Picture framers and the small shops that make mats for them cut windows in mat board by hand, one at a time, and spoil board where corners overrun. They need a computerized mat board cutter that one person can load from the front and leave to cut bevelled windows of any outline, as well as V-grooves that do not go through.

A specialist maker will build 120 a year and sell them through dealers, who carry each machine into the shop in pieces and set it up there. The board must find its place without being held. The user changes blades without tools. The room is indoors, with card dust.

The machine carries the shop's own PC tower (182 x 452 x 422 mm, 9 kg). It uses the trade's 9 x 0.4 mm blades. Workshop air at 7 bar is at hand.

| Need | Target or limit |
|---|---|
| Board | up to 1,524 x 1,016 mm (60 x 40 in), 2 to 8 ply (0.7 to 3.5 mm) |
| Cut | 45° bevel, as near as 25 mm to any edge |
| Window accuracy | ±0.4 mm |
| Traverse | 500 mm/s |
| Cutting force at the blade | 40 N |
| Room, all positions | 2,400 wide, 1,650 deep, 1,850 mm high |
| Mass with PC | 220 kg |
| Doorway, in pieces | 900 x 2,000 mm |
| Mains, without PC | 115 V, 460 W |
| Travel after an emergency stop | 50 mm |
| Build cost | 8,000 USD |

# The design

**What the board and the blade ask**

The blade must reach every point inside a 25 mm border of a 1,524 x 1,016 board, turn to follow any outline, and cut to a depth that does not depend on how flat a large bed is. It meets 40 N along the cut. The thinnest board is 0.7 mm and the thickest 3.5, so one fixed blade depth will not do.

**A bed that brings the board to its stops**

The bed slopes 30°. Half the board's weight then pulls it down onto the three lower stops, and it slides there if friction is below tan 30° = 0.58. The user pushes it against the two stops at the left.

| Choice | Taken | Alternative | Why it loses |
|---|---|---|---|
| Slope | 30° | flat | nothing seats the board; its far edge lies 1,290 mm from the front of the machine, against 1,110 |
| | | 60° | top of the gantry at 892 + 1,270 sin 60° + 120 cos 60° = 2,050 mm, over 1,850 |
| Bed | 6 mm plate on ribs | 12 mm plate alone | 37 kg more brings 191 kg to 228; it sags about 1.9 mm |
| Long axes | toothed belts | ball screw, 20 mm, 20 lead | needs 1,500 rpm; over 2 m it whirls near 640 |
| Gantry drive | both ends | one end | give in blocks 128 apart grows tenfold over 1,320 mm |
| Plunge | air cylinder | motor and screw | must know the board's height everywhere |

A foot rides on the board and sets the depth, while air presses it down. The plunger can travel 17 mm and uses 15 on 4-ply board, so 1.2 mm remains on the thinnest board for bed sag. An aluminium rib alone, 40 x 20 x 2, would sag over 4 mm between legs 1,480 apart. A 40 x 40 x 1.5 steel tube under each middle rib brings that to under 0.5 mm, to which the foot's 80 N adds about 0.4.

**Three sealed belt actuators**

Card dust harms open rails and belts beside the work. Each actuator is an extruded body, 42 x 45, with a profile rail and a 15 mm wide steel-corded belt inside. A steel band closes its slot. Two actuators carry the gantry and a third drives the carriage. The carriage's other side runs on a 16 mm supported shaft, whose open bushings cost less than a fourth rail.

A 16 mm cross shaft joins the two gantry drives. With all 40 N beside the lower guide it carries 40 x 15.9 = 637 N mm. It twists 0.0015 rad over 1,204 mm, so the belt lags 0.024 mm.

One servo type serves both axes through a 4:1 belt reduction. A 20-tooth pulley moves the belt 100 mm a turn, so 500 mm/s takes 1,200 rpm from a 3,000 rpm motor. At 0.6 N m and 90% efficiency the saddle gets 0.6 x 4 x 0.9 / 0.0159 = 136 N.

| Axis | Needs | Has |
|---|---|---|
| Gantry | 40 N to cut; 96 N is left to accelerate an estimated 24.5 kg at 3.9 m/s², before friction | 136 N, 213 peak |
| Carriage | 40 N + 27 N down the slope (5.5 kg x 9.81 x 0.5) | 136 N; brake 1.5 N m / 0.0159 = 94 N |
| Blade turn | 40 N x 3.6 mm = 0.14 N m | 0.7 N m |
| Plunge | to hold the foot down | 40 psi (0.276 MPa) x 314 mm² = 87 N, 80 after friction |

The drives limit the motors to 0.94 N m, which the small reducer belt bears. With 200 N of tension in the main belt, the slack side still holds 200 - 213/2 = 94 N at peak.

**A head that turns, plunges and opens**

Fixed blades would cut rectangles only. Here a bronze sleeve turns in two sealed bearings, driven 10:1 by a spur pair. An alloy steel plunger slides in it, turned by a cross pin in a slot. When it cuts windows, the blade crosses the board's face on the axis of rotation. Taken as a 9.97 mm rod over the whole 70 mm from sleeve to board, the plunger bends 0.05 mm at 40 N. Its play adds about 0.05.

Four steps set the blade to cut 0.85, 1.8, 2.7 or 3.6 mm deep. A second slider lowers the foot 0.45 or 0.9 mm for V-grooves. With 0.9 alone, each setting would cut 2-ply board right through or not at all. The head hinges open by 90° after one thumb nut and a swing latch. A second thumb nut frees the blade.

**Holding board without hiding its border**

Two bars along the bottom and one at the left lap 5 mm over the board. Two air cylinders pull each down with 150 N. A small blank under one cylinder gets about half of that, and needs friction of 40 / (2 x 75) = 0.27, still to be measured on card. Such a blank tips the bar, so bronze guides take the tipping moment and the cylinders are double-acting.

Below 7 mm the blade holder is 26 mm wide. At a border of 19 mm it passes the bar's lip by 19 - 13 - 5 = 1 mm.

**Processes for 120 a year**

The cost aim keeps moulds and castings out. It favours sawn, laser-cut and extruded pieces with bought rails, motors and valves. The actuator bodies use 5.3 m of profile a machine, about 640 m a year, which justifies a die.

| Pieces | Material | Process | What it asks of the shape |
|---|---|---|---|
| Stand, bed stiffeners | steel S235 tube | saw, drill; side frames welded | sleeves where bolts would crush the tube |
| Cabinet, shelf, hood, stop box | steel DC01 | laser, bend | two thicknesses, 1.2 and 2 mm |
| Bed, gantry plate, carriage plates | aluminium 6061-T6 | laser, drill | flat; most threads go right through |
| Guide bodies, saddles, clamp bars, toe clamps | aluminium 6063-T6 | extrude, saw, drill | one section throughout |
| Housings, head body, gear cover, blade holder | aluminium 6061-T6 | mill | bearing seats bored in line |
| Spindle gear; pinion | aluminium 7075-T6; stainless 303 | turn, hob | teeth cut true to the bore |
| Plunger; sleeve, rod guides | 42CrMo4; phosphor bronze | turn; grind the plunger | round, with few cross features |
| Band guides | PA12 | nylon powder printing | free ramps, no tool |

**Power, cables and stopping**

The cabinet hangs on the rear rails, below the bed. Behind the machine its 200 mm would take the depth to 1,690. Nothing above 48 V leaves it. Cables and head tubes pass through one chain to the gantry and a second to the carriage, then in a 330 mm loom to the head. The open head needs 305.

The stop button cuts the drives. The carriage brake closes, a relay loads the gantry motor with 2 ohm, and the blade lifts. A hood covers the cross shaft, 4 mm under the gantry plate, so that no finger enters.

**Through the door, then together**

A stand welded in one piece would be 1,520 wide and 1,198 deep, too big for the doorway. Two welded side frames and bolted rails pass. So does the bare bed on edge, 1,400 high.

On site the order is stand, ribs and bed, guides, gantry, carriage, head, then cabinet and cables. The lower guide lies against four pins. The upper one is clamped last, while the gantry is run along to set it parallel. Covers and lids open with screws, and the long belts are tensioned at the idler ends.

**Check against the brief**

| Target | Verdict |
|---|---|
| Board size | met: the axis travels 1,705 x 1,065 mm and covers the board within the border |
| Board finds its place | to be tested down the slope; met sideways, where the user pushes it to the left stops and lets go: the bed is level that way, so the board's weight x sin 0° = 0 N draws it off them |
| 2 to 8 ply | to be tested: 3.6 mm deep leaves 0.1 on the thickest board; if tolerances use that up, the depth slider needs a deeper last step |
| 45°, 25 mm border | met: 19 mm, though the blade's side guide passes the bars by less than 1 mm |
| V-grooves | met: on 4 to 8 ply with the foot 0.9 mm lower; on 2 ply with it 0.45 mm lower, which cuts 0.85 - 0.45 = 0.4 mm deep in 0.7 mm board |
| ±0.4 mm | missed at corners: on 4-ply board the blade's edge leads at the face by 1.5 x √2 = 2.1 mm where the bevel needs 1.5, so it overruns by 0.6 or leaves the corner uncut; the cartridge must tilt the blade about 10°. Along the sides to be tested; encoder step 0.0125 mm |
| 500 mm/s | met, at 1,200 rpm |
| 40 N | met by both long axes and the blade's turn; whether 80 N keeps the foot down is to be tested |
| Room | met: 2,135 wide, about 1,490 deep with the head open, about 1,670 high, cables included |
| 220 kg | met: budget 169 kg, but the pieces as drawn add up to about 191 |
| Doorway | met: side frames 1,459 mm high and 40 thick, bed 1,400 high on edge |
| Blade change without tools | met: two thumb nuts and a latch |
| PC tower | met: 182 mm wide, between shelf lips 211 apart; 9 x 9.81 x 95 = 8,388 N mm bends the 2 mm floor at 8,388 / (300 x 2² / 6) = 42 MPa, against a yield of 140 |
| Card dust | bearings are sealed, and belts and rails enclosed except below the drive housings, which overhang, are open underneath and need a cover plate there; the open shaft has only its bushings' end seals, whose life is to be tested |
| 115 V, 460 W | to be tested: the supplies can deliver 400 + 60 W before losses; both long axes at rated force take 2 x 136 x 0.5 = 136 W. Full output would draw over 460 W, so the controller must cap the drives' total |
| 50 mm stop | to be tested; estimate 30 mm, into which the relay's delay has to be worked at 0.5 mm a millisecond |
| 8,000 USD | not costed; extrusions, laser-cut plates, the shaft and the printed guides serve it |

Trade-offs that remain: the gantry has no holding brake and can be pushed along without power, and dealers must set the guides parallel on site.

design.py (build123d, millimetres) builds the pieces and their assembly, and ends with product, the parts list, where each made piece names the folder of its shop programs. Its other words: bodies: what moves as one, the first standing still; joins: how the copies of a body hold; joints: a tree, each at 0 in the pose drawn; stops: copies that meet at the end of a range; loops: pins that close a linkage; couples: gears, screws, belts and cables; followers: pushed along until they touch; cables: drawn only; order: each copy with the way it comes from, and how far; show: about six seconds of the product at work; slings: cloth or cord fast to two bodies; bends: pressed aside as the other moves; carries: the load of its use; yearly: how many are made in a year; spec: the ratings, loads, sizes and flows of such a product; drives: what moves each axis; tools: tool points with their payload; tolerances: datums, sizes and fits that matter, by piece. Part 1 of 5:

FILE: design.py
"""Tilted-bed computerized mat board cutter for 60 x 40 in board.

A gantry on two belt actuators crosses a sloping bed, a third actuator runs the carriage up the slope, and a hinged head
turns the blade and plunges it by air. On the bed, x runs along the bottom clamps from the board's corner, y up the slope
and z out of the bed's face.
"""

import functools
import math
from contextlib import contextmanager

from build123d import *


PITCH = {2.5: 0.45, 3: 0.5, 4: 0.7, 5: 0.8, 6: 1, 8: 1.25}
CLEAR = {2.5: 2.9, 3: 3.4, 4: 4.5, 5: 5.5, 6: 6.6, 8: 9}
CAP_HEAD = {2.5: 4.5, 3: 5.5, 4: 7, 5: 8.5, 6: 10}
COUNTERBORE = {3: 6.2, 4: 7.5, 5: 9.5}
KEY = {2.5: 2, 3: 2.5, 4: 3, 5: 4, 6: 5}
SPANNER = {4: 7, 5: 8, 6: 10, 8: 13}
NUT_H = {4: 3.2, 5: 4.7, 6: 5.2, 8: 6.8}
HEX_HEAD_H = {5: 3.5, 6: 4, 8: 5.3}
SINK = 2.24  # ISO 10642 head, in thread diameters
TAPPING_PILOT = {3.5: 2.7, 4.8: 3.8}
CLINCH = {3: (4.2, 6.3, 1.5), 4: (5.4, 7.9, 2)}  # shank, body, height
LEAD_IN = 0.5
BUSH_D, BUSH_WALL, BUSH_PLAY = {6: 12, 8: 14}, 2.5, 0.25  # sleeves keep bolts from crushing the tubes
THIN, SHEET = 1.2, 2  # the two thicknesses of folded sheet

# ---------------------------------------------------------------- bed
SLOPE, DATUM_Z = 30, 892  # the board's lower edge stands at DATUM_Z
MIDDLE = 760
BED_X, BED_Y, BED_T = (MIDDLE - 1028, MIDDLE + 1028), (-202, 1198), 6
GUIDE_Y = (-162, 1158)
RIB_Y = [GUIDE_Y[0] + k * (GUIDE_Y[1] - GUIDE_Y[0]) / 3 for k in range(4)]
RIB_W, RIB_H, RIB_WALL, RIB_L = 40, 20, 2, 1960
RIB_BOLT_X = (MIDDLE - 247, MIDDLE + 247)
STIFFENER_L, STIFFENER_BOLT_X = 1400, (MIDDLE - 660, *RIB_BOLT_X, MIDDLE + 660)
UNDERLAY = (1524, 1016, 3)
BOARD = (1635, 1028, 1.5)  # an oversize 4-ply sheet
STOCK_TOP = UNDERLAY[2] + BOARD[2]
STOP_D, STOP_H = 10, 6
STOP_AT = [(x, -STOP_D / 2) for x in (18, MIDDLE, 2 * MIDDLE - 18)] + [(-STOP_D / 2, y) for y in (80, 924)]
PIN_D, PIN_L, FENCE_PITCH = 4, 12, 100
FENCE_X = [first + k * FENCE_PITCH for first in (100, 820) for k in range(7)]  # pins under the bars line up with the stops, and square small blanks
FENCE_Y = [152 + k * FENCE_PITCH for k in range(8)]

# ---------------------------------------------------------------- clamps
BAR_L, BAR_GAP, SIDE_BAR_L, SIDE_BAR_Y = 715, 14, 805, 502
BAR_H, BAR_BACK, BAR_LIP = 10, -24, 5  # an open bar stays 2 under the raised blade at its deepest setting
BAR_FLOAT, CLAMP_LIFT = 1.2, 3.8  # from 4-ply board, down and up: the bars take stock of 0.3 to 5.3
BAR_GROOVE, BAR_ROOF = (-PIN_D - 0.6, 0.6), 7.4  # over the fence pins
RULE_W, RULE_T, RULE_TICK = 10, 0.8, 12.7
RULE_Y, RULE_Z, RULE_BACK = BAR_LIP - RULE_W / 2 - 0.3, BAR_H - RULE_T, BAR_LIP - RULE_W - 0.6  # the rule lies flush, so that the blade's nut clears it
BAR_SECTION = [(BAR_BACK, BAR_FLOAT), (BAR_GROOVE[0], BAR_FLOAT), (BAR_GROOVE[0], BAR_ROOF), (BAR_GROOVE[1], BAR_ROOF), (BAR_GROOVE[1], STOCK_TOP), (BAR_LIP, STOCK_TOP),
               (BAR_LIP, RULE_Z), (RULE_BACK, RULE_Z), (RULE_BACK, BAR_H), (BAR_BACK + 4, BAR_H), (BAR_BACK, BAR_H - 4)]
ROD_Y, ROD_INSET, ROD_BORE, ROD_D = -12, 120, 8, 7.96
COLLAR_D, COLLAR_L, SPIGOT_D, SPIGOT_L = 29, 15, 12, 5.8  # a bronze guide takes the bar's tipping moment off each cylinder
PANCAKE, PANCAKE_L, PANCAKE_HOLES, PANCAKE_Z = (32, 20), 19, 10.5, -BED_T - COLLAR_L  # 16 mm bore
TEE_END, TEE_Y, TEE_Z = 14, -19, (-14, -26)  # each cylinder has a tee that shuts it and one that opens it
AIR_TUBE, HEAD_TUBE, SOCKET_L = 6.35, 3.97, 8  # 1/4 and 5/32 in

# ---------------------------------------------------------------- stand
TUBE, TUBE_WALL, TUBE_R, FOOT_H = 40, 1.5, 3, 3
LEG_X, FRONT_Y, REAR_Y = (20, 2 * MIDDLE - 20), 27, 925
STAND_W = LEG_X[1] - LEG_X[0] + TUBE
SIDE_RAIL_Z = (185, 798)
SLOPING_Y = (GUIDE_Y[0] - RIB_W / 2, GUIDE_Y[1] + RIB_W / 2)
SLOPING_TOP = -BED_T - RIB_H
RAIL_T, FRONT_RAIL_H, REAR_RAIL_H = 25, 50, 40
FRONT_RAIL_Z, FRONT_BOLT_Z, REAR_RAIL_Z = (SIDE_RAIL_Z[0], 725), (-10, 10), (280, 518, 756)  # a socket clears the side rail's weld
PANEL_Z, PANEL_SCREW_Z, PANEL_RETURN = (211, 699), (235, 455, 675), 32
SHELF_W, SHELF_Y, SHELF_Z, SHELF_LIP, SHELF_BOLT_Y = 215, (-60, 380), 158, 44, (70, 200, 330)
PC_W, PC_D, PC_H, PC_AT = 182, 452, 422, (-99, -212)

# ---------------------------------------------------------------- belt actuator: x from the drive pulley, z from its base
BODY_W, BODY_H, BODY_WALL, SLOT_W = 42, 45, 3, 20
AXLE_Z, WEB_Z, CELL_W = 21.5, (9, 14), 19
PORT_Y, PORT_Z, GROOVE_Z, GROOVE_DEPTH = 14.5, 6, (3, 7.5), 2
HOUSING_L, FORK_W, FORK_BACK, IDLER_BACK = 50, 19, 5, 3
AXLE_D, TAKE_UP, TENSION_Y = 12, (-2.5, 3.5), 15.25  # two screws draw the idler's axle back, to 200 N in the belt
X_DRIVE_X, X_SPAN, Y_DRIVE_Y, Y_SPAN = -307, 2055, 1236, 1385  # the Y reducer passes the bed's edge with 4 to spare
COVER_L, COVER_H, COVER_HOLE, COVER_SCREWS = 38, 28, 18, [(x, z) for x in (-15, 15) for z in (-9, 9)]
CAP_SCREWS = [(17, y) for y in (-14, 14)]
BAND_W, BAND_T, BAND_Z, BAND_LAND, BAND_RAMP = 36, 0.15, 47.8, 3, 22  # the guides carry it clear of the saddle's metal
BAND_GUIDE_L, BAND_GUIDE_SCREWS = 24, [(y, 53.75) for y in (-19, 19)]
MAGNET_STRIP_Y, MAGNET_STRIP_W, MAGNET_STRIP_T = 16.2, 3, 1  # they hold the band on the slot
SADDLE_L, SADDLE_W, SADDLE_TOP, WING_Z, TUNNEL_Z = 170, 46, 57, 45.5, (47.5, 50.5)
CORE_W, CORE_Z, NECK_W, CHANNEL_W, CORE_SEAT = 34, (30, 41), 18, 16, 36.8
SADDLE_SCREWS = [(x, y) for x in (-42, -14, 14, 42) for y in (-14, 14)]
RAIL_W, RAIL_H, BLOCK_W, BLOCK_L, BLOCK_X, BLOCK_HOLES = 15, 10, 32, 42, (-64, 64), (10, 12.5)  # size 15 miniature profile rail
RAIL_PITCH, RAIL_SPARE, SHOULDER_W, SHOULDER_H = 40, 6, 2.5, 1.5  # the rail lies against a shoulder, and runs on as far as the buffers give
GRIP_L, GRIP_T, GRIP_SCREW_X, GRIP_CHANNEL = 84, 5, 28, 2  # slackened, the clamp drops onto the rail and lets the belt's ends in
BELT_PITCH, BELT_W, PULLEY_TEETH, PULLEY_D, BELT_T = 5, 15, 20, 30.69, 1.14  # HTD 5M
BELT_Z = (AXLE_Z + PULLEY_D / 2, AXLE_Z + PULLEY_D / 2 + BELT_T)
BUFFER_D, BUFFER_L, BUFFER_PLATE, BUFFER_STUD, BUFFER_Y = 8, 12, 1, 6, 13  # a pair at each end meets the saddle
BRACKET_L, BRACKET_W, BRACKET_FOOT, BRACKET_NOTCH, BRACKET_SEAT = 18, 35.4, 14, 17, 29
JOURNAL_D, SEAT_D, SHAFT_D, BEARING_W, SHAFT_END, FLAT = 10, 22, 11.98, 6, 54, 0.5  # bearing 6900
TOE_HEEL, TOE_RELIEF, TOE_PLAY = 2.5, 0.5, 0.5  # a toe clamp stands on its heel and its lip alone
TOE_W, TOE_H, TOE_SCREW_Y, TOE_L, SHORT_TOE_L, TOE_INSET = 34, 10, 28, 108, 40, 10
TOE_X = [MIDDLE + k for k in (-865, -251, 251, 865)]
SHORT_TOE_Y = (-60, 515, 1090)
DATUM_X = [x + math.copysign(TOE_L / 2 + 10, MIDDLE - x) for x in TOE_X]  # the lower guide lies against four pins
SWITCH_L, SWITCH_T, SWITCH_Z, SWITCH_SCREWS = 30, 7, 35.5, (-9, 9)
MAGNET, SWITCH_REACH = (30, 5, 3), 18  # the long magnet keeps a switch on right into the buffer
X_TRIP, Y_TRIP = 24, 9  # ahead of the buffers; from full speed the drives stop X in 16 and Y in 6
GROMMET_D, GROMMET_AT = 8, [(-190, 1188), (1480, 1188)]  # the switches' leads pass through the bed
SEAT_BORE, JOURNAL_FIT = SEAT_D - 0.02, JOURNAL_D - 0.02  # N7, and room for retaining compound
CROSS_D, COUPLING_D, COUPLING_L = 16, 28, 36

# ---------------------------------------------------------------- 4:1 belt reducer and 57 mm servo, inside
CASE_W, CASE_DEPTH, CASE_FLOOR, CENTRES, CASE_DROP = 68, 40, 6, 76, 32
BIG_TEETH, BIG_D, SMALL_TEETH, SMALL_D, FINE_T, FINE_Z = 60, 56.54, 15, 13.56, 0.76, (7.5, 23.5)  # HTD 3M
PULLEY_HUB, BIG_HUB_D, SMALL_HUB_D = 9, 22, 18  # the hubs point outward, so that the belt runs close to the bearings
LID_SCREWS = [(x, y) for x in (-28, 28) for y in (28, -CENTRES - 26)]
MOTOR_FRAME, MOTOR_HOLES, MOTOR_PILOT, MOTOR_D, MOTOR_L, MOTOR_SHAFT = 57, 47.14, 38.1, 54, 135, 8  # NEMA 23
MOTOR_TAKE_UP = 1  # the motor slides on its screws to tension the belt
BRAKE_D, BRAKE_L = 40, 26
HOOD_X, HOOD_H, HOOD_BOLT_X, HOOD_BOLT_Y = (-337, -258, -213), SADDLE_TOP - 4, -228, (-60, 498, 1056)  # no finger fits between hood and gantry

# ---------------------------------------------------------------- gantry: x from the blade's axis
PARK_X, PARK_Y, X_RANGE, Y_RANGE = -124, 45, (-25, 1680), (-40, 1025)
PLATE_T, PLATE_X, PLATE_Y, TAB_X, TAB_Y = 8, (-193, 144), (-187, 1195), (-36, 130), 1240
PLATE_TOP = SADDLE_TOP + PLATE_T
WINDOW_W, WINDOW_Y, BEAM_X = 152, (-132, 1136), 110
WAY_X, WAY_D, WAY_H, WAY_Y, SUPPORT_W, SUPPORT_FOOT = -104, 16, 37, (-160, 1185), 40, 5
WAY_L = WAY_Y[1] - WAY_Y[0]
WAY_HOLE, WAY_CHANNEL, WAY_SEAT = 5.5, 9, 5  # the heads lie in a channel; the wide holes take up the scatter of the bought shaft's threads
GUARD_T, GUARD_H = 2, 38
CHAIN_X, CHAIN_H, CHAIN_WALL, CHAIN_LINK, TONGUE_L, TONGUE_HOLE = -150, 20, 3, 18, 24, 7
Y_CHAIN_W, Y_CHAIN_R, Y_CHAIN_FIXED, Y_CHAIN_LOOP, Y_CHAIN_FALL, Y_CHAIN_TAIL = 28, 55, 630, -55, 18, 120
X_CHAIN_W, X_CHAIN_R, X_CHAIN_FIXED, X_CHAIN_LOOP, X_CHAIN_Y, X_CHAIN_TAIL = 38, 40, 720, -206, 1217, 13
TRAY_X, TRAY_FLOOR, TRAY_W = (-265, 1750), -128, 62
DUCT_Y, DUCT_W, DUCT_H, DUCT_FOOT = (Y_CHAIN_FIXED + TONGUE_L + 2, PLATE_Y[1] - 5), 34, 20, 18
HANGER_X = -21

# ---------------------------------------------------------------- carriage: x and y from the blade's axis
FLOOR_Z, FLOOR_T, FLOOR_W, FLOOR_Y = 67, 8, 148, (-112, 98)
FLOOR_TOP = FLOOR_Z + FLOOR_T
DECK_Z, DECK_T, DECK_Y, SADDLE_Y = PLATE_TOP + SADDLE_TOP, 6, (-120, 95), -13
LEFT_DECK_X, RIGHT_DECK_X = (-172, -64), (64, 134)
WEB_T, WEB_X, WEB_Y, WEB_HOLE, WEB_PITCH, WEB_MID = 10, 69, (-115, 95), 32, 50, -10
WEB_TOP_SCREWS, WEB_FOOT_SCREWS = [WEB_MID + k for k in (-96, -50, 0, 50, 96)], [WEB_MID + k for k in (-50, 0, 50)]
BUSHING, BUSHING_Y, BUSHING_HOLES = 45, (-88, 62), [(x, y) for x in (-16, 16) for y in (-15, 15)]  # SBR16UU
HINGE_Y, HINGE_Z, HINGE_R, HINGE_W, HINGE_NOSE, LUG_W, LUG_T, HINGE_PIN_D = -59, 86, 9, 30, -90, 26, 4, 5.96
HINGE_SCREWS, LUG_SCREW_Z, LUG_SCREW_X = [(x, -80) for x in (-7.5, 7.5)], 15, (-7, 7)
LATCH_Y, LATCH_LIP, LATCH_T, LATCH_R, LATCH_THROW, LATCH_ARM, LATCH_ARM_W = 71.5, 2.5, 5, 14, 7, 52, 14
LATCH_SHUT, LATCH_SWING, LATCH_STOP_R = 20, 135, 28
LATCH_NIP, LATCH_BORE = 0.15, 6.2  # the boss is short and the bore wide, so that the nut presses the lobe onto the head
NUT_D, NUT_L = 14, 7.5
HINGE_WASHER = 0.7  # a spring washer in this gap holds the head against the block's other side

# ---------------------------------------------------------------- head
HEAD_W, HEAD_Y, HEAD_H, CAP_H, CAP_ROOF = 106, (-50, 55), 49, 23, 6
HEAD_TOP = FLOOR_TOP + HEAD_H
CAP_TOP = HEAD_TOP + CAP_H
HEAD_SCREWS, HEAD_DOWELS, DOWEL_D = [(x, y) for x in (-45, 45) for y in (-42, 47)], [(-46, 10), (46, -10)], 6
DOWEL_SLIP = 6.04  # the gear cover lifts off its dowels
SPINDLE_SEAT, SPINDLE_D, SPINDLE_BEARING_W, SPINDLE_LIP, LIP_BORE = 32, 15, 9, 3, 28  # bearing 6002
RETAINER_D, RETAINER_PCD = 52, 41
SLEEVE_D, PIN_PRESS = SPINDLE_D - 0.02, 0.02  # room for retaining compound; pins go into holes reamed under size
SLEEVE_L, PLUNGER_D, STROKE, PLUNGE, DRIVE_PIN_Z, DRIVE_PIN_D, DRIVE_SLOT_W = 65, 9.97, 17, 15, 110, 5, 5.04
MODULE, WHEEL_TEETH, PINION_TEETH, SHIFT, BACKLASH, WHEEL_W, WHEEL_Z = 0.5, 140, 14, 0.3, 0.03, 6, 133.5
GEAR_CENTRES, MOTOR_ANGLE, FLAG_R, FLAG_ANGLE = MODULE * (WHEEL_TEETH + PINION_TEETH) / 2, 245, 29, 150
PINION_TURN = MOTOR_ANGLE - 180 + (MOTOR_ANGLE - 180 / WHEEL_TEETH) * WHEEL_TEETH / PINION_TEETH  # in mesh
C_MOTOR_D, C_MOTOR_L, C_MOTOR_SCREWS, C_PILOT, ENCODER_L, TIE_Z = 32, 98, 10, 10, 18, (30, 70)
RAM_W, RAM_L, RAM_HOLES, MOUNT_H, RAM_ROD, RAM_PORT_Z = 36, 39.5, 12.75, 58, 4.5, (8, 32)  # CQ2-type compact cylinder, 20 bore, 20 stroke
RAM_GROOVE, RAM_SENSOR_Z, GROOVE_FLOOR = (-10, -7), (2, 38), RAM_W / 2 - 3
PLUNGER_TOP, SWIVEL_L, SENSOR_GAP = 172, 20, 0.4
MOUNT_WINDOW_W, MOUNT_WINDOW_Z, TOMMY_D, TOMMY_Z = 16, (26, 54), 4, 8  # a bar through the window holds the swivel's socket
LOOM_Y, LOOM_Z, LOOM_CLIP_X, LOOM_TURNS = 42, 181, -8, 3
PCB_W, PCB_L, PCB_T, PCB_AT, PCB_HOLES, PCB_LIFT = 32, 76, 1.6, (36.5, 2), [(0, -33), (0, 33)], 5
HEAD_PLUG_X, HEAD_PLUG_WAYS, HEAD_PADS = 9, 11, {"motor": (-10, -23), "encoder": (-10, -6), "sensor": (-10, 19), "plunge": (-10, 29)}

# ---------------------------------------------------------------- blade holder: z from the sole of its foot; the seat rises at 45 degrees from the axis
SOLE_Z, BEVEL = STOCK_TOP + PLUNGE, 45
HOLDER_W, HOLDER_BACK, HOLDER_FRONT, HOLDER_Z, NECK, NECK_TOP = 40, -14, 35, (7, 39), (30, 14), 47
HOLDER_NOSE, NOSE_W = 3, 26  # the seat backs the blade down to here; all that is lower than a clamp bar is so narrow, for a border of 19
DISC_D, DISC_T, DISC_BORE, DISC_SCREWS = 70, 7, 8.2, (-10, 10)
SHANK_BORE, SHANK_D, SHANK_END, SHANK_SET_Z = 8, 7.97, 28, 32.5  # the holder slips onto the plunger, and a set screw on a flat clocks it
BLADE_W, BLADE_T, BLADE_Y, BLADE_PIN, BLADE_PIN_D = 9, 0.4, (-2.5, 22.5), (3, 12.5), 2.5  # the pin is off centre: a blade seats one way only
BLADE_GRIP, BLADE_PLAY, BLADE_LAND, PAD_Y = 0.1, 0.05, 15, 35  # the cartridge is a bridge from the blade's front to a pad behind the stud
BLADE_MAGNET, BLADE_MAGNET_AT = (4, 2), (4.5, 18.5)  # the blade comes away with its cartridge
STRIP_X, STRIP_Y, STRIP_SCREWS = (-20, -5), (13, 34.5), [(-12.5, y) for y in (17.2, 23.9, 30.6)]
CARTRIDGE_X, CARTRIDGE_Y, CARTRIDGE_T, STUD_AT = (STRIP_X[1] + BLADE_PLAY, 17), (8, 33.3), 4, (6, 27.5)
STEP_Y, STEP_RISE, STEP_PITCH, STEP_RAMP = 37.6, 1.3, 4, 1.5  # the 4-ply step; the four steps cut 0.85, 1.8, 2.7 and 3.6 deep
SLIDER_L, SLIDER_T, SLIDER_TOP, SLIDER_SET, SLIDER_SCREWS = 46, 6, 48.5, -STEP_PITCH / 2, [(x, 43.5) for x in (-10.5, 10.5)]
GROOVE_STEP, GROOVE_TRAVEL, GROOVE_FRONT, FOOT_STEM, FOOT_T, FOOT_SCREW_Z = 0.9, 10, 18, 12, 4, 22
FOOT_DEEP, FOOT_DROP, SLIDE_PLAY, SHOULDER_D = 9.5, 1.2, 0.1, 4  # raised, the foot hangs FOOT_DROP low and frees the groove slider
KNOB_D, KNOB_Y = 9, 37  # it stands out past the disc, for a fingertip
DETENT_D, DETENT_L, DETENT_BALL, DETENT_Y, DIMPLE_D = 5, 7, 4, 13, 3.2  # a spring ball keeps the groove slider in each of its three places

# ---------------------------------------------------------------- stop box
BOX_X, BOX_Y, BOX_H, BUTTON_Y, BUTTON_PITCH, BOX_BOLT_X = (-198, -2), (-275, -120), 66, -241, 59, (-170, -30)
BOX_PLATE_T = 5  # it takes a blow on the stop button from the sheet to the bolts

# ---------------------------------------------------------------- cabinet, seen from behind: x right, y up, z toward the door
CAB_W, CAB_H, CAB_D, CAB_LIP, CAB_X, CAB_Z = 900, 600, 200, 22, 960, 535
CAB_BOLT_X, DOOR_SCREWS = (-400, 400), [(x, y) for x in (-420, 420) for y in (-288, 288)]
BACKPLATE, DOOR_EARTH, PLATE_EARTH = (830, 540, 4), (60, -200), (160, -165)
CORNER_W, CORNER_Z = 20, (4, 194)  # angles are spot-welded into the four corners
BACKPLATE_Z = THIN + NUT_H[6]
WIRE_DUCT_W, WIRE_DUCT_H, SLOT_PITCH, ROW_Y, ROW_L, COLUMN_X = 40, 60, 20, 230, 760, (-200, -20, 360)
DIN_X, DIN_L, DIN_SCREW_Y = (-110, 80), 400, (-192, 192)  # EN 60715, 35 x 7.5
DRIVE_X, DRIVE_Y, DRIVE_SCREWS, SUPPLY_Y, SUPPLY_SCREWS = -305, (160, 100, 40), (-64, 64), -100, (-96, 96)
CONTROLLER_Y, IO_W, IO_L, IO_Y, IO_LIFT = 75, 100, 90, 45, 12
IO_HOLES = [(x, y) for x in (-45, 45) for y in (-40, 40)]
IO_SUPPLY, IO_AIR, IO_FIELD = (-42, -20), (43, 0), [(x, 36) for x in (-29, -9, 10, 29)]
IO_PORT, CONTROLLER_PORT, HEADER = (18, -34), (18, -12), (25, 9, 9)  # a 14-way ribbon joins the two headers
RELAY_Y, RELAY = -100, (80, 36, 70, 4)
PLUG_X, PLUG_Z, PLUG_L, PLUG_W, PLUG_SCREWS = (-220, -100, 60, 300), 130, 44, 18, (-29, 29)
MAINS_X, EARTH_X, SIDE_PLUG_Y, MAIN_SWITCH_Y = -340, (-280, -245), 110, -20
AIR_Y, AIR_Z, AIR_BOLTS, AIR_PITCH, NPT_D, NPT_PITCH = -40, 100, [(-10, -12), (10, 12)], 38, 13.6, 1.411  # 1/4 NPT
VALVE_Y, VALVE_SCREWS = (-215, -260), (-12, 12)

UP, DOWN, RIGHT, LEFT, BACK, FRONT = (0, 0, 1), (0, 0, -1), (1, 0, 0), (-1, 0, 0), (0, 1, 0), (0, -1, 0)
ORIGIN, ADD, CUT = (0, 0, 0), Mode.ADD, Mode.SUBTRACT


# ================================================================ features
def both(size):
    return -size / 2, size / 2


def mid(span):
    return (span[0] + span[1]) / 2


def length(span):
    return span[1] - span[0]


def polar(r, angle):
    return r * math.cos(math.radians(angle)), r * math.sin(math.radians(angle))


def spaced(first, last, count):
    return [round(first + k * (last - first) / (count - 1), 1) for k in range(count)]


def level(spots, z):
    return [(x, y, z) for x, y in spots]


def mirrored(half):
    """A symmetric outline from its right half."""
    return [*half, *[(-p[0], *p[1:]) for p in reversed(half)]]


def outline(corners, plane=Plane.XY):
    """A sketch through corners (x, y) or (x, y, radius)."""
    with BuildSketch(plane) as sketch:
        Polygon(*[c[:2] for c in corners], align=None)
        for x, y, radius in (c for c in corners if len(c) > 2):
            fillet(sketch.vertices().sort_by_distance((x, y, 0))[0], radius)
    return sketch.sketch


def prism(corners, span, plane=Plane.XY, mode=ADD):
    extrude(outline(corners, plane.offset(span[0])), length(span), dir=plane.z_dir, mode=mode)


def block(xs, ys, zs, r=0, mode=ADD, plane=Plane.XY):
    with BuildSketch(plane.offset(zs[0])) as sketch:
        with Locations((mid(xs), mid(ys))):
            RectangleRounded(length(xs), length(ys), r) if r else Rectangle(length(xs), length(ys))
    extrude(sketch.sketch, length(zs), mode=mode)


def slots(spots, travel, width, zs, angle=0, mode=CUT, plane=Plane.XY):
    with BuildSketch(plane.offset(zs[0])) as sketch:
        with Locations(*spots):
            SlotCenterToCenter(travel, width, rotation=angle)
    extrude(sketch.sketch, length(zs), mode=mode)


def turned(profile, points=((0, 0, 0),), way=UP, mode=ADD):
    """A profile (radius, height) revolved about an axis through each point."""
    solid = revolve(outline(profile, Plane.XZ), Axis.Z, mode=Mode.PRIVATE)
    add([Plane(p, z_dir=way).location * solid for p in points], mode=mode)


def pegs(points, way, d, height, mode=ADD):
    with Locations(*[Plane(p, z_dir=way) for p in points]):
        Cylinder(d / 2, height, align=(Align.CENTER, Align.CENTER, Align.MIN), mode=mode)


def hexagon(flats, zs, plane=Plane.XY, mode=ADD):
    prism([polar(flats / math.sqrt(3), 60 * k) for k in range(6)], zs, plane, mode)


def drill(points, face, d, depth, mouth=0):
    """Holes into the face that looks along face; mouth is the diameter of a countersink or lead-in."""
    top = [(mouth / 2, 0), (d / 2, (d - mouth) / 2)] if mouth else [(d / 2, 0)]
    turned([(0, 0), *top, (d / 2, -depth), (0, -depth)], points, face, CUT)


def clear(points, face, m, depth, sunk=False):
    drill(points, face, CLEAR[m], depth, SINK * m if sunk else 0)


def tap(points, face, m, engaged):
    """Blind threads, tapped 1.6 pitches past the screw's tip and drilled two more."""
    depth, core = round(engaged + 1.6 * PITCH[m], 1), (m - PITCH[m]) / 2
    floor = depth + 2 * PITCH[m]
    turned([(0, 0), (m / 2, 0), (m / 2, -depth), (core, -depth), (core, -floor), (0, -floor - 0.6 * core)], points, face, CUT)


def tube(w, h, span, plane, wall=TUBE_WALL, r=TUBE_R):
    block(both(w), both(h), span, r, plane=plane)
    block(both(w - 2 * wall), both(h - 2 * wall), span, max(r - wall, 0), CUT, plane)


def bushed(points, face, m, size):
    """Bolt holes across a tube; a sleeve goes in through the wall at face, and stands on the far one."""
    clear(points, face, m, size)
    drill(points, face, BUSH_D[m] + BUSH_PLAY, size / 2)


def edge(origin, out, inside=UP):
    """The edge of a sheet: its middle on the outer face, the way out of the sheet, and the side that the sheet's metal is on."""
    return Plane(origin, x_dir=out, z_dir=inside)


def fold(start, width, leg, t, angle=90):
    """A bend of inside radius t and a straight leg on an edge; returns the leg's far edge. A negative angle folds the other way."""
    if angle < 0:
        start, angle = edge(start.origin + start.z_dir * t, start.x_dir, -start.z_dir), -angle
    along = Vector(*polar(1, angle))
    arc = lambda r, part: Vector(0, 2 * t) + Vector(*polar(r, part * angle - 90))
    with BuildSketch(Plane(start.origin, x_dir=start.x_dir, z_dir=-start.y_dir)) as section:
        with BuildLine():
            for r in (t, 2 * t):
                ThreePointArc(arc(r, 0), arc(r, 0.5), arc(r, 1))
            Polyline(arc(t, 1), arc(t, 1) + along * leg, arc(2 * t, 1) + along * leg, arc(2 * t, 1))
            Line(arc(t, 0), arc(2 * t, 0))
        make_face()
    extrude(section.sketch, width / 2, both=True)
    tip, placed = arc(2 * t, 1) + along * leg, lambda v: start.x_dir * v.X + start.z_dir * v.Y
    return edge(start.origin + placed(tip), placed(along), placed(Vector(-along.Y, along.X)))


def tray(w, h, depth, t):
    """A floor on z = 0 with four folded walls; returns their edges: right, back, left, front."""
    floor = (w - 4 * t, h - 4 * t)
    block(both(floor[0]), both(floor[1]), (0, t))
    return [fold(edge(Vector(way) * (floor[k % 2] / 2), way), floor[1 - k % 2], depth - 2 * t, t) for k, way in enumerate((RIGHT, BACK, LEFT, FRONT))]


def gear(teeth, shift, zs):
    """Involute teeth of 20 degrees, one of them on +x."""
    pitch_r, angle = MODULE * teeth / 2, math.radians(20)
    base, root, tip = pitch_r * math.cos(angle), pitch_r + MODULE * (shift - 1.25), pitch_r + MODULE * (shift + 1)
    involute = lambda a: math.tan(a) - a
    thick = MODULE * (math.pi / 2 + 2 * shift * math.tan(angle)) - BACKLASH
    half = lambda r: math.degrees(thick / (2 * pitch_r) + involute(angle) - involute(math.acos(min(base / r, 1))))
    radii = (root, (max(root, base) + tip) / 2, tip)
    flanks = [[polar(r, 360 * k / teeth + side * half(r)) for r in radii[::-side]] for k in range(teeth) for side in (-1, 1)]
    edges = [e for a, b in zip(flanks, flanks[1:] + flanks[:1]) for e in (Edge.make_three_point_arc(*a), Edge.make_line(a[-1], b[0]))]
    extrude(Pos(0, 0, zs[0]) * Face(Wire(edges)), length(zs), dir=UP)


def wrapped(r0, r1, centres, plane=Plane.XY):
    """The sketch that a belt encloses round a circle at the origin and a second one on +x."""
    angle = math.degrees(math.acos((r0 - r1) / centres))
    near, far = [polar(r0, s * angle) for s in (1, -1)], [Vector(centres, 0) + Vector(*polar(r1, s * angle)) for s in (1, -1)]
    with BuildSketch(plane) as sketch:
        with BuildLine():
            ThreePointArc(near[0], (-r0, 0), near[1])
            ThreePointArc(far[0], (centres + r1, 0), far[1])
            Line(near[0], far[0])
            Line(near[1], far[1])
        make_face()
    return sketch.sketch


def thread(d, start, end, male=False, pitch=None):
    return {"male": male, "d": d, "pitch": pitch or PITCH[d], "from": list(start), "to": list(end)}


def tapped(m, points, face, depth):
    return [thread(m, p, Vector(p) - Vector(face) * depth) for p in points]


def frame(origin, z=UP, x=None):
    return Plane(origin, x_dir=x, z_dir=z).location


STAND = Pos(-MIDDLE, 0, 0)
BED = STAND * Pos(0, 0, DATUM_Z) * Rot(SLOPE, 0, 0)
GANTRY = BED * Pos(PARK_X, 0, 0)
CARRIAGE = GANTRY * Pos(0, PARK_Y, 0)
HOLDER = CARRIAGE * Pos(0, 0, SOLE_Z)
SEAT = Plane((0, 0, 0), x_dir=LEFT, z_dir=(0, *polar(1, BEVEL - 90)))  # the blade's plane in the holder; its y runs up the slope
CABINET = STAND * frame((CAB_X, REAR_Y + TUBE / 2 + RAIL_T, CAB_Z), BACK, LEFT)
BARS = [(Pos(MIDDLE + s * (BAR_L + BAR_GAP) / 2, 0, 0), BAR_L) for s in (-1, 1)] + [(Pos(0, SIDE_BAR_Y, 0) * Rot(0, 0, -90), SIDE_BAR_L)]
ACROSS = Plane((0, 0, 0), x_dir=RIGHT, z_dir=FRONT)  # sketches in x and z


def spot(place, *point):
    return tuple(round(v, 3) for v in (place * Pos(*point)).position)


def heading(place, way):
    return tuple(round(v, 6) for v in (place * Pos(*way)).position - place.position)


# ================================================================ stand
def leg_top(y):
    """Where the underside of the sloping rail lies over y."""
    return DATUM_Z + y * math.tan(math.radians(SLOPE)) + (SLOPING_TOP - TUBE) / math.cos(math.radians(SLOPE))


def mitred_leg(y):
    tube(TUBE, TUBE, (FOOT_H, leg_top(y) + TUBE), Plane.XY)
    split(bisect_by=Plane((0, 0, leg_top(y)), z_dir=(0, *polar(1, 90 + SLOPE))), keep=Keep.BOTTOM)


def make_front_leg():
    with BuildPart() as leg:
        mitred_leg(FRONT_Y)
        bushed([(0, -TUBE / 2, z + dz) for z in FRONT_RAIL_Z for dz in FRONT_BOLT_Z], FRONT, 8, TUBE)
        drill([(TUBE / 2, 0, z) for z in PANEL_SCREW_Z], RIGHT, TAPPING_PILOT[4.8], TUBE)
    return leg.part


def make_rear_leg():
    with BuildPart() as leg:
        mitred_leg(REAR_Y)
        bushed([(0, TUBE / 2, z) for z in REAR_RAIL_Z], BACK, 8, TUBE)
    return leg.part


def make_side_rail(bolts=()):
    with BuildPart() as rail:
        tube(TUBE, TUBE, (FRONT_Y + TUBE / 2, REAR_Y - TUBE / 2), Plane.YZ)
        if bolts:
            bushed([(x, TUBE / 2, 0) for x in bolts], BACK, 6, TUBE)
    return rail.part


def make_shelf_rail():
    return make_side_rail(SHELF_BOLT_Y)


def make_sloping_rail():
    with BuildPart() as rail:
        tube(TUBE, TUBE, SLOPING_Y, Plane.YZ)
        bushed([(x, 0, TUBE / 2) for x in RIB_Y], UP, 6, TUBE)
    return rail.part


def make_front_rail():
    with BuildPart() as rail:
        tube(RAIL_T, FRONT_RAIL_H, both(STAND_W), Plane.YZ)
        bushed([(x - MIDDLE, RAIL_T / 2, z) for x in LEG_X for z in FRONT_BOLT_Z], BACK, 8, RAIL_T)
    return rail.part


def make_rear_rail():
    with BuildPart() as rail:
        tube(RAIL_T, REAR_RAIL_H, both(STAND_W), Plane.YZ)
        bushed([(x - MIDDLE, -RAIL_T / 2, 0) for x in LEG_X], FRONT, 8, RAIL_T)
        bushed([(CAB_X + x - MIDDLE, RAIL_T / 2, 0) for x in CAB_BOLT_X], BACK, 6, RAIL_T)
    return rail.part


BUSHES = {  # bolt and length
    "Leg sleeve": (8, TUBE - TUBE_WALL),
    "Cross rail sleeve": (8, RAIL_T - TUBE_WALL),
    "Side rail sleeve": (6, TUBE - TUBE_WALL),
    "Cabinet sleeve": (6, RAIL_T - TUBE_WALL),
    "Rib sleeve": (6, RIB_H - RIB_WALL),
}


def bush(m, size):
    with BuildPart() as sleeve:
        pegs([ORIGIN], DOWN, BUSH_D[m], size)
        drill([ORIGIN], UP, BUSH_D[m] - 2 * BUSH_WALL, size)
    return sleeve.part


def make_leg_sleeve():
    return bush(*BUSHES["Leg sleeve"])


def make_cross_rail_sleeve():
    return bush(*BUSHES["Cross rail sleeve"])


def make_side_rail_sleeve():
    return bush(*BUSHES["Side rail sleeve"])


def make_cabinet_sleeve():
    return bush(*BUSHES["Cabinet sleeve"])


def make_rib_sleeve():
    return bush(*BUSHES["Rib sleeve"])


def make_front_panel():
    half = STAND_W / 2 - THIN
    with BuildPart() as panel:
        block((-half, half), both(length(PANEL_Z)), (0, THIN))
        for way in (LEFT, RIGHT):
            fold(edge(Vector(way) * half, way), length(PANEL_Z), PANEL_RETURN, THIN)
            clear([(way[0] * (half + 2 * THIN), z - mid(PANEL_Z), THIN + TUBE / 2) for z in PANEL_SCREW_Z], way, 5, THIN)
    return panel.part


def make_pc_shelf():
    xs, ys = (2 * SHEET - SHELF_W, -2 * SHEET), (SHELF_Y[0], SHELF_Y[1] - 2 * SHEET)
    with BuildPart() as shelf:
        block(xs, ys, (0, SHEET))
        for x, way in zip(xs, (LEFT, RIGHT)):
            fold(edge((x, mid(ys), 0), way), length(ys), SHELF_LIP, SHEET)
        fold(edge((mid(xs), ys[1], 0), BACK), length(xs), SHELF_LIP / 2, SHEET)
        clear([(0, y, SIDE_RAIL_Z[0] - SHELF_Z) for y in SHELF_BOLT_Y], RIGHT, 6, SHEET)
    return shelf.part


# ================================================================ bed and clamps
def toe_screws(size):
    return [(s * (size / 2 - TOE_INSET), TOE_SCREW_Y) for s in (-1, 1)]


def bar_rods(size):
    return [(s * (size / 2 - ROD_INSET), ROD_Y) for s in (-1, 1)]


FRAME_BOLTS, STIFFENER_BOLTS = [(x, y) for x in LEG_X for y in RIB_Y], [(x, y) for x in STIFFENER_BOLT_X for y in RIB_Y[1:3]]
RIB_BOLTS, BOX_HANGERS = [(x, y) for x in RIB_BOLT_X for y in GUIDE_Y], [(x, GUIDE_Y[0]) for x in BOX_BOLT_X]
BED_BOLTS = FRAME_BOLTS + STIFFENER_BOLTS + RIB_BOLTS + BOX_HANGERS
BED_TOES = [Pos(x, y, 0) * Rot(0, 0, turn) for y in GUIDE_Y for x in TOE_X for turn in (0, 180)]
PANCAKES = [place * Pos(x, y, 0) for place, size in BARS for x, y in bar_rods(size)]
BED_PINS = [(x, -PIN_D / 2) for x in FENCE_X] + [(-PIN_D / 2, y) for y in FENCE_Y] + [(x, GUIDE_Y[0] + (BODY_W + PIN_D) / 2) for x in DATUM_X]


def make_bed():
    with BuildPart() as bed:
        block(BED_X, BED_Y, (-BED_T, 0), 3)
        clear(level(BED_BOLTS, 0), UP, 6, BED_T, sunk=True)  # under the guides and the underlay
        drill([spot(p, x, y, 0) for p in BED_TOES for x, y in toe_screws(TOE_L)], UP, 4, BED_T)
        drill([spot(p, 0, 0, 0) for p in PANCAKES], UP, SPIGOT_D + 0.5, BED_T)
        drill([spot(p, s * PANCAKE_HOLES, 0, 0) for p in PANCAKES for s in (-1, 1)], UP, 3, BED_T)
        drill(level(STOP_AT, 0), UP, 5, BED_T)
        drill(level(BED_PINS, 0), UP, PIN_D - PIN_PRESS, BED_T)
        drill([(HOOD_BOLT_X, y, 0) for y in HOOD_BOLT_Y], UP, 6, BED_T)
        drill(level(GROMMET_AT, 0), UP, GROMMET_D, BED_T)
    return bed.part


def make_bed_rib():
    with BuildPart() as rib:
        tube(RIB_W, RIB_H, both(RIB_L), Plane.YZ, RIB_WALL, 0)
        bushed([(x - MIDDLE, 0, RIB_H / 2) for x in (*BOX_BOLT_X, *LEG_X, *STIFFENER_BOLT_X)], UP, 6, RIB_H)
    return rib.part


def make_bed_stiffener():
    with BuildPart() as stiffener:
        tube(TUBE, TUBE, both(STIFFENER_L), Plane.YZ)
        bushed([(x - MIDDLE, 0, TUBE / 2) for x in STIFFENER_BOLT_X], UP, 6, TUBE)
    return stiffener.part


def make_board_stop():
    with BuildPart() as stop:
        r = STOP_D / 2
        turned([(0, STOP_H), (r - 1, STOP_H), (r, STOP_H - 1), (r, 0), (1.9, 0), (1.9, -1.5), (2.5, -1.5), (2.5, LEAD_IN - BED_T - 1), (2, -BED_T - 1), (0, -BED_T - 1)])
    return stop.part


def make_rod_guide():
    r, spigot = COLLAR_D / 2, SPIGOT_D / 2
    with BuildPart() as guide:
        turned([(0, -COLLAR_L), (r, -COLLAR_L), (r, -LEAD_IN), (r - LEAD_IN, 0), (spigot, 0), (spigot, SPIGOT_L - LEAD_IN), (spigot - LEAD_IN, SPIGOT_L), (0, SPIGOT_L)])
        drill([(0, 0, -COLLAR_L)], DOWN, ROD_BORE, COLLAR_L + SPIGOT_L, ROD_BORE + 2 * LEAD_IN)
        clear([(s * PANCAKE_HOLES, 0, 0) for s in (-1, 1)], UP, 3, COLLAR_L)
    return guide.part


def make_clamp_bar(size=BAR_L):
    with BuildPart() as bar:
        prism(BAR_SECTION, both(size), Plane.YZ)
        clear(level(bar_rods(size), BAR_H), UP, 4, BAR_H, sunk=True)
    return bar.part


def make_side_clamp_bar():
    return make_clamp_bar(SIDE_BAR_L)


def rule_ticks(size):
    """Half-inch ticks from the middle outward: where each lies, and its length."""
    count = int((size / 2 - 5) // RULE_TICK)
    return [(round(k * RULE_TICK, 1), 3.5 if k % 2 else 6) for k in range(-count, count + 1)]


def make_rule(size=BAR_L):
    with BuildPart() as rule:
        block(both(size), both(RULE_W), (0, RULE_T))
        with BuildSketch(Plane.XY.offset(RULE_T)):
            for x, tick in rule_ticks(size):
                with Locations((x, RULE_W / 2 - 1 - tick / 2)):
                    Rectangle(0.2, tick)
        extrude(amount=-0.3, mode=CUT)
    return rule.part


def make_side_rule():
    return make_rule(SIDE_BAR_L)


# ================================================================ belt actuator
HALF = BODY_W / 2
STRIP_GROOVE, STRIP_FLOOR = [MAGNET_STRIP_Y + y for y in both(MAGNET_STRIP_W + 0.2)], BODY_H - MAGNET_STRIP_T - 0.1
BODY_HALF = [(HALF, 0), (HALF, GROOVE_Z[0]), (HALF - GROOVE_DEPTH, GROOVE_Z[0]), (HALF - GROOVE_DEPTH, GROOVE_Z[1]), (HALF, GROOVE_Z[1]), (HALF, BODY_H - 1), (HALF - 1, BODY_H),
             (STRIP_GROOVE[1], BODY_H), (STRIP_GROOVE[1], STRIP_FLOOR), (STRIP_GROOVE[0], STRIP_FLOOR), (STRIP_GROOVE[0], BODY_H),
             (SLOT_W / 2, BODY_H), (SLOT_W / 2, BODY_H - BODY_WALL), (HALF - BODY_WALL, BODY_H - BODY_WALL), (HALF - BODY_WALL, WEB_Z[1])]
RAIL_SHOULDER = [(-RAIL_W / 2 - y, WEB_Z[1] + z) for y, z in ((0, 0), (0, SHOULDER_H), (SHOULDER_W, SHOULDER_H), (SHOULDER_W, 0))]
BODY_SECTION = [*BODY_HALF, *RAIL_SHOULDER, *mirrored(BODY_HALF)[len(BODY_HALF):]]
BODY_CELL = mirrored([(CELL_W / 2, BODY_WALL), (CELL_W / 2, WEB_Z[0])])  # the belt returns through it
SADDLE_SECTION = mirrored([(CHANNEL_W / 2, BELT_Z[1]), (CHANNEL_W / 2, CORE_Z[0]), (CORE_W / 2, CORE_Z[0]), (CORE_W / 2, CORE_Z[1]), (NECK_W / 2, CORE_Z[1]), (NECK_W / 2, WING_Z), (SADDLE_W / 2, WING_Z), (SADDLE_W / 2, SADDLE_TOP)])
SADDLE_TUNNEL = mirrored([(BAND_W / 2 + 0.5, TUNNEL_Z[0]), (BAND_W / 2 + 0.5, TUNNEL_Z[1])])  # the sealing band passes through it
TOE_FACE, TOE_TIP = HALF + TOE_PLAY, HALF + TOE_PLAY - GROOVE_DEPTH
TOE_SECTION = [(TOE_FACE, TOE_RELIEF), (TOE_W - TOE_HEEL, TOE_RELIEF), (TOE_W - TOE_HEEL, 0), (TOE_W, 0), (TOE_W, TOE_H), (TOE_FACE, TOE_H), (TOE_FACE, GROOVE_Z[1] - 0.5), (TOE_TIP, GROOVE_Z[1] - 0.5), (TOE_TIP, GROOVE_Z[0]), (TOE_FACE, GROOVE_Z[0])]
BLOCK_SCREWS = [(s * BLOCK_HOLES[0], t * BLOCK_HOLES[1]) for s in (-1, 1) for t in (-1, 1)]
GRIP_SCREWS = [(s * GRIP_SCREW_X, t * BLOCK_HOLES[1]) for s in (-1, 1) for t in (-1, 1)]
RUNNER_SCREWS = [(at + x, y) for at in BLOCK_X for x, y in BLOCK_SCREWS]
CORE_SCREWS = RUNNER_SCREWS + GRIP_SCREWS
BUFFERS = [(BRACKET_L / 2, s * BUFFER_Y, mid(CORE_Z)) for s in (-1, 1)]


class Actuator:
    """One length of actuator: its pulleys' distance, where the saddle stands, and how far it runs each way."""

    def __init__(self, name, span, saddle, travel, trip, switch_side):
        self.name, self.span, self.saddle, self.side = name, span, saddle, switch_side
        ends = lambda beyond: (saddle + travel[0] - beyond, saddle + travel[1] + beyond)
        self.switches, self.rail, self.brackets = ends(SWITCH_REACH - trip), ends(SADDLE_L / 2 + RAIL_SPARE), ends(SADDLE_L / 2 + BUFFER_L + BRACKET_L / 2)
        self.rail_screws = [x for x in range(saddle % (3 * RAIL_PITCH), span, 3 * RAIL_PITCH) if self.rail[0] + 4 < x < self.rail[1] - 4]  # every third hole


X_AXIS = Actuator("X", X_SPAN, PARK_X - X_DRIVE_X, X_RANGE, X_TRIP, 1)
Y_AXIS = Actuator("Y", Y_SPAN, Y_DRIVE_Y - PARK_Y - SADDLE_Y, (-Y_RANGE[1], -Y_RANGE[0]), Y_TRIP, -1)


def guide_body(axis):
    ends = (HOUSING_L / 2, axis.span - HOUSING_L / 2)
    with BuildPart() as body:
        prism(BODY_SECTION, ends, Plane.YZ)
        prism(BODY_CELL, ends, Plane.YZ, CUT)
        for x, face in zip(ends, (LEFT, RIGHT)):
            tap([(x, s * PORT_Y, PORT_Z) for s in (-1, 1)], face, 4, 9.5)
        drill([(x, 0, WEB_Z[1]) for x in axis.rail_screws], UP, 3, length(WEB_Z))
        drill([(x, 0, WEB_Z[1]) for x in axis.brackets], UP, 5, length(WEB_Z))
        clear([(axis.saddle + x, y, BODY_H) for x, y in GRIP_SCREWS], UP, 3, BODY_WALL)  # under the band, a key reaches the belt clamp's screws
        drill([(x + dx, axis.side * HALF, SWITCH_Z) for x in axis.switches for dx in SWITCH_SCREWS], (0, axis.side, 0), 3, BODY_WALL)
    return body.part


def make_x_guide_body():
    return guide_body(X_AXIS)


def make_y_guide_body():
    return guide_body(Y_AXIS)


def fork(back):
    with BuildPart() as housing:
        block(both(HOUSING_L), both(BODY_W), (0, BODY_H))
        fillet(housing.edges().filter_by(Axis.Z).group_by(Axis.X)[0], 2)
        block((back - HOUSING_L / 2, HOUSING_L), both(FORK_W), (0, BODY_H), 4.5, CUT)
        for s in (-1, 1):
            tap([(x, s * HALF, AXLE_Z + z) for x, z in COVER_SCREWS], (0, s, 0), 3, 6)
        tap(level(CAP_SCREWS, BODY_H), UP, 3, 6)
        bolts = [(-HOUSING_L / 2, s * PORT_Y, PORT_Z) for s in (-1, 1)]
        clear(bolts, LEFT, 4, HOUSING_L)
        drill(bolts, LEFT, COUNTERBORE[4], 9.5)
    return housing.part


def make_drive_housing():
    with BuildPart() as housing:
        add(fork(FORK_BACK))
        for s in (-1, 1):
            drill([(0, s * HALF, AXLE_Z)], (0, s, 0), SEAT_BORE, HALF, SEAT_D + 2 * LEAD_IN)
    return housing.part


TENSION_SCREWS, TENSION_SEAT = [(-HOUSING_L / 2, s * TENSION_Y, AXLE_Z) for s in (-1, 1)], 4.5


def make_idler_housing():
    with BuildPart() as housing:
        add(fork(IDLER_BACK))
        slots([(mid(TAKE_UP), AXLE_Z)], length(TAKE_UP), AXLE_D + SLIDE_PLAY, both(BODY_W), plane=ACROSS)
        clear(TENSION_SCREWS, LEFT, 4, HOUSING_L / 2)
        drill(TENSION_SCREWS, LEFT, COUNTERBORE[4], TENSION_SEAT)
    return housing.part


def make_idler_axle():
    with BuildPart() as axle:
        pegs([(0, 0, -HALF)], UP, AXLE_D, BODY_W)
        drill([(0, AXLE_D / 2, s * TENSION_Y) for s in (-1, 1)], BACK, 4, AXLE_D)
    return axle.part


def make_bearing_cover():
    with BuildPart() as cover:
        block(both(COVER_L), both(COVER_H), (0, SHEET), 3)
        drill([(0, 0, SHEET)], UP, COVER_HOLE, SHEET)
        clear(level(COVER_SCREWS, SHEET), UP, 3, SHEET)
    return cover.part


def make_end_cap():
    with BuildPart() as cap:
        block(both(HOUSING_L), both(BODY_W), (0, SHEET), 2)
        clear(level(CAP_SCREWS, SHEET), UP, 3, SHEET)
    return cap.part


def make_saddle():
    with BuildPart() as saddle:
        prism(SADDLE_SECTION, both(SADDLE_L), Plane.YZ)
        prism(SADDLE_TUNNEL, both(SADDLE_L), Plane.YZ, CUT)
        drill(level(SADDLE_SCREWS, SADDLE_TOP), UP, 4, SADDLE_TOP - TUNNEL_Z[1])
        drill(level(CORE_SCREWS, SADDLE_TOP), UP, COUNTERBORE[3], SADDLE_TOP - CORE_SEAT)
        clear(level(CORE_SCREWS, CORE_SEAT), UP, 3, CORE_SEAT - CORE_Z[0])
        drill([(0, 0, SADDLE_TOP)], UP, COUNTERBORE[3], SADDLE_TOP - BELT_Z[1])  # a key reaches the rail's screw
        slots([(0, SWITCH_Z)], MAGNET[0], MAGNET[1] + 0.1, (-CORE_W / 2, MAGNET[2] - CORE_W / 2), plane=ACROSS)  # for the magnet that trips the switches
        for s in (-1, 1):
            tap([(s * SADDLE_L / 2, y, z) for y, z in BAND_GUIDE_SCREWS], (s, 0, 0), 3, 6)
    return saddle.part


def make_band_guide():
    """A ramp lifts the band into the saddle, and a lip lays it back on the magnet strips. x runs from the saddle's end."""
    ramp = [(0, BAND_Z), (BAND_LAND, BAND_Z, 8), (10, WING_Z + 0.9), (10, WING_Z - 1)]
    lip = [(BAND_RAMP, WING_Z - 1), (BAND_RAMP, WING_Z), (BAND_LAND, TUNNEL_Z[1]), (0, TUNNEL_Z[1])]
    with BuildPart() as guide:
        block((0, BAND_GUIDE_L), both(SADDLE_W), (WING_Z, SADDLE_TOP))
        fillet(guide.edges().filter_by(Axis.Y).group_by(Axis.X)[-1].sort_by(Axis.Z)[0], 1)
        prism(ramp + lip, both(BAND_W + 1), ACROSS, CUT)
        clear([(BAND_GUIDE_L, y, z) for y, z in BAND_GUIDE_SCREWS], RIGHT, 3, BAND_GUIDE_L)
    return guide.part


def make_buffer_bracket():
    """It stands beside the rail's shoulder, and the belt runs through its notch.."""
    foot, side, relief = BRACKET_FOOT / 2, BRACKET_W / 2, WEB_Z[1] + SHOULDER_H + 0.5
    half = [(foot, WEB_Z[1]), (side, relief + side - foot), (side, CORE_Z[1]), (BRACKET_NOTCH / 2, CORE_Z[1]), (BRACKET_NOTCH / 2, BRACKET_SEAT, 3.2)]
    with BuildPart() as bracket:
        prism(mirrored([half[0], (foot, relief, 3.2), *half[1:]]), both(BRACKET_L), Plane.YZ)
        clear([(0, 0, BRACKET_SEAT)], UP, 5, BRACKET_SEAT)
        tap(BUFFERS, RIGHT, 3, BUFFER_STUD)
    return bracket.part

def make_belt_clamp():
    top = BELT_Z[0] - CORE_Z[0]
    with BuildPart() as clamp:
        block(both(GRIP_L), both(CORE_W), (-GRIP_T, 0))
        block(both(GRIP_L), both(BELT_W), (0, top))
        with Locations((0, 0, top)):
            with GridLocations(BELT_PITCH, 0, 15, 1):
                Box(3.2, BELT_W, 2 * 2.1, mode=CUT)  # takes six teeth of each end of the belt
            Box(2 * BELT_PITCH, BELT_W, 2 * 2.1, mode=CUT)
        block(both(GRIP_L), both(RAIL_W + 1), (-GRIP_T, GRIP_CHANNEL - GRIP_T), mode=CUT)
        drill([(0, 0, top)], UP, COUNTERBORE[3], top + GRIP_T)
        drill(level(GRIP_SCREWS, 0), UP, 3, GRIP_T)
    return clamp.part


def make_toe_clamp(size=TOE_L):
    with BuildPart() as toe:
        prism(TOE_SECTION, both(size), Plane.YZ)
        clear(level(toe_screws(size), TOE_H), UP, 4, TOE_H, sunk=True)
    return toe.part


def make_short_toe_clamp():
    return make_toe_clamp(SHORT_TOE_L)


def pulley_shaft(low, high, flats):
    """A shaft along z with the pulley's seat in the middle, and flats on +x for the set screws."""
    r, j, shoulder = SHAFT_D / 2, JOURNAL_FIT / 2, HALF - BEARING_W
    with BuildPart() as shaft:
        turned([(0, low), (j - LEAD_IN, low), (j, low + LEAD_IN), (j, -shoulder), (r - 0.3, -shoulder), (r, 0.3 - shoulder), (r, shoulder - 0.3), (r - 0.3, shoulder), (j, shoulder), (j, high - LEAD_IN), (j - LEAD_IN, high), (0, high)])
        for z in flats:
            block(((JOURNAL_D / 2 if z else r) - FLAT, r), both(SHAFT_D), (z - 4, z + 4), mode=CUT)
    return shaft.part


BIG_SET_Z, BRAKE_SET_Z = FINE_Z[1] + PULLEY_HUB / 2, BRAKE_L + 4
DRIVE_SHAFT = (-SHAFT_END - 2, SHAFT_END + 2, (0, HALF + BIG_SET_Z, -HALF - BRAKE_SET_Z))
STUB_SHAFT = (-HALF - 1, SHAFT_END + 2, (0,))


def make_drive_shaft():
    return pulley_shaft(*DRIVE_SHAFT)


def make_stub_shaft():
    return pulley_shaft(*STUB_SHAFT)


CROSS_L = length(GUIDE_Y) - 2 * (SHAFT_END + 4)


def make_cross_shaft():
    with BuildPart() as shaft:
        pegs([(0, 0, -CROSS_L / 2)], UP, CROSS_D, CROSS_L)
    return shaft.part


MOTOR_SCREWS = [(x, y - CENTRES) for x in both(MOTOR_HOLES) for y in both(MOTOR_HOLES)]
CASE_Y = (-CENTRES - CASE_DROP, CASE_W / 2)
TO_MOTOR = Plane((0, 0, 0), x_dir=FRONT, z_dir=UP)


def make_reducer_case():
    with BuildPart() as case:
        block(both(CASE_W), CASE_Y, (0, CASE_DEPTH), 6)
        extrude(wrapped(CASE_W / 2 - 2.5, 12, CENTRES, TO_MOTOR.offset(CASE_FLOOR)), CASE_DEPTH, mode=CUT)
        pegs([(0, -CENTRES, CASE_FLOOR)], UP, MOTOR_PILOT + 4, CASE_DEPTH, CUT)
        drill([(0, 0, CASE_FLOOR)], UP, COVER_HOLE, CASE_FLOOR)
        clear(level(COVER_SCREWS, CASE_FLOOR), UP, 3, CASE_FLOOR, sunk=True)
        slots([(0, -CENTRES)], MOTOR_TAKE_UP, MOTOR_PILOT + SLIDE_PLAY, (0, CASE_FLOOR), 90)
        tap(level(MOTOR_SCREWS, 0), DOWN, 4, 7)
        tap(level(LID_SCREWS, CASE_DEPTH), UP, 3, 6)
        drill([(0, CASE_W / 2, BIG_SET_Z)], BACK, 5.5, 4)  # the key reaches the pulley's set screw
    return case.part


def make_reducer_lid():
    with BuildPart() as lid:
        block(both(CASE_W), CASE_Y, (0, SHEET), 6)
        clear(level(LID_SCREWS, SHEET), UP, 3, SHEET)
    return lid.part


def make_shaft_hood():
    size, bend = length(GUIDE_Y) - SADDLE_W - 6, 2 * THIN
    with BuildPart() as hood:
        block((HOOD_X[1] + THIN, HOOD_X[2]), both(size), (0, THIN))
        wall = fold(edge((HOOD_X[1] + THIN, 0, 0), LEFT), size, HOOD_H - 2 * bend, THIN)
        roof = fold(wall, size, HOOD_X[1] - HOOD_X[0] - 2 * bend, THIN, -90)
        fold(roof, size, HOOD_H + BED_T - bend, THIN)
        clear([(HOOD_BOLT_X, y - mid(GUIDE_Y), THIN) for y in HOOD_BOLT_Y], UP, 6, THIN)
    return hood.part


TRAY_TOP = SLOPING_TOP - TUBE
X_ANCHOR = [(X_CHAIN_FIXED + TONGUE_L / 2, X_CHAIN_Y + s * TONGUE_HOLE) for s in (-1, 1)]


def make_chain_tray():
    size, bend, ys = length(TRAY_X), 2 * SHEET, (GUIDE_Y[1] - 16, SLOPING_Y[1] - SHEET)
    with BuildPart() as chain_tray:
        block(TRAY_X, ys, (TRAY_TOP - SHEET, TRAY_TOP))
        wall = fold(edge((mid(TRAY_X), ys[1], TRAY_TOP), BACK, DOWN), size, TRAY_TOP - TRAY_FLOOR + SHEET - 2 * bend, SHEET)
        floor = fold(wall, size, TRAY_W - bend, SHEET, -90)
        fold(floor, size, 14, SHEET)
        clear([(x, GUIDE_Y[1], TRAY_TOP) for x in LEG_X], UP, 6, SHEET)
        drill(level(X_ANCHOR, TRAY_FLOOR), UP, CLEAR[4], SHEET)
    return chain_tray.part


# ================================================================ gantry
SUPPORT_SCREWS = [(y, s * 15) for y in spaced(-WAY_L / 2 + 25, WAY_L / 2 - 25, 6) for s in (-1, 1)]
WAY_SCREWS = [150 * k for k in range(-4, 5)]  # as the shaft is sold
VEE_Z = WAY_H - WAY_D / 2 / math.cos(math.radians(20))  # the shaft lies in a vee of 140 degrees
SUPPORT_HALF = [(WAY_CHANNEL / 2, WAY_SEAT), (WAY_CHANNEL / 2, 0), (SUPPORT_W / 2, 0), (SUPPORT_W / 2, SUPPORT_FOOT), (9, SUPPORT_FOOT), (4, 22), (4, VEE_Z + 4 * math.tan(math.radians(20)))]
SUPPORT_SECTION = [*SUPPORT_HALF, (0, VEE_Z), *mirrored(SUPPORT_HALF)[len(SUPPORT_HALF):]]
WAY = Pos(WAY_X, mid(WAY_Y), PLATE_TOP) * Rot(0, 0, 90)
BEAM = Pos(BEAM_X, Y_DRIVE_Y, PLATE_TOP) * Rot(0, 0, -90)
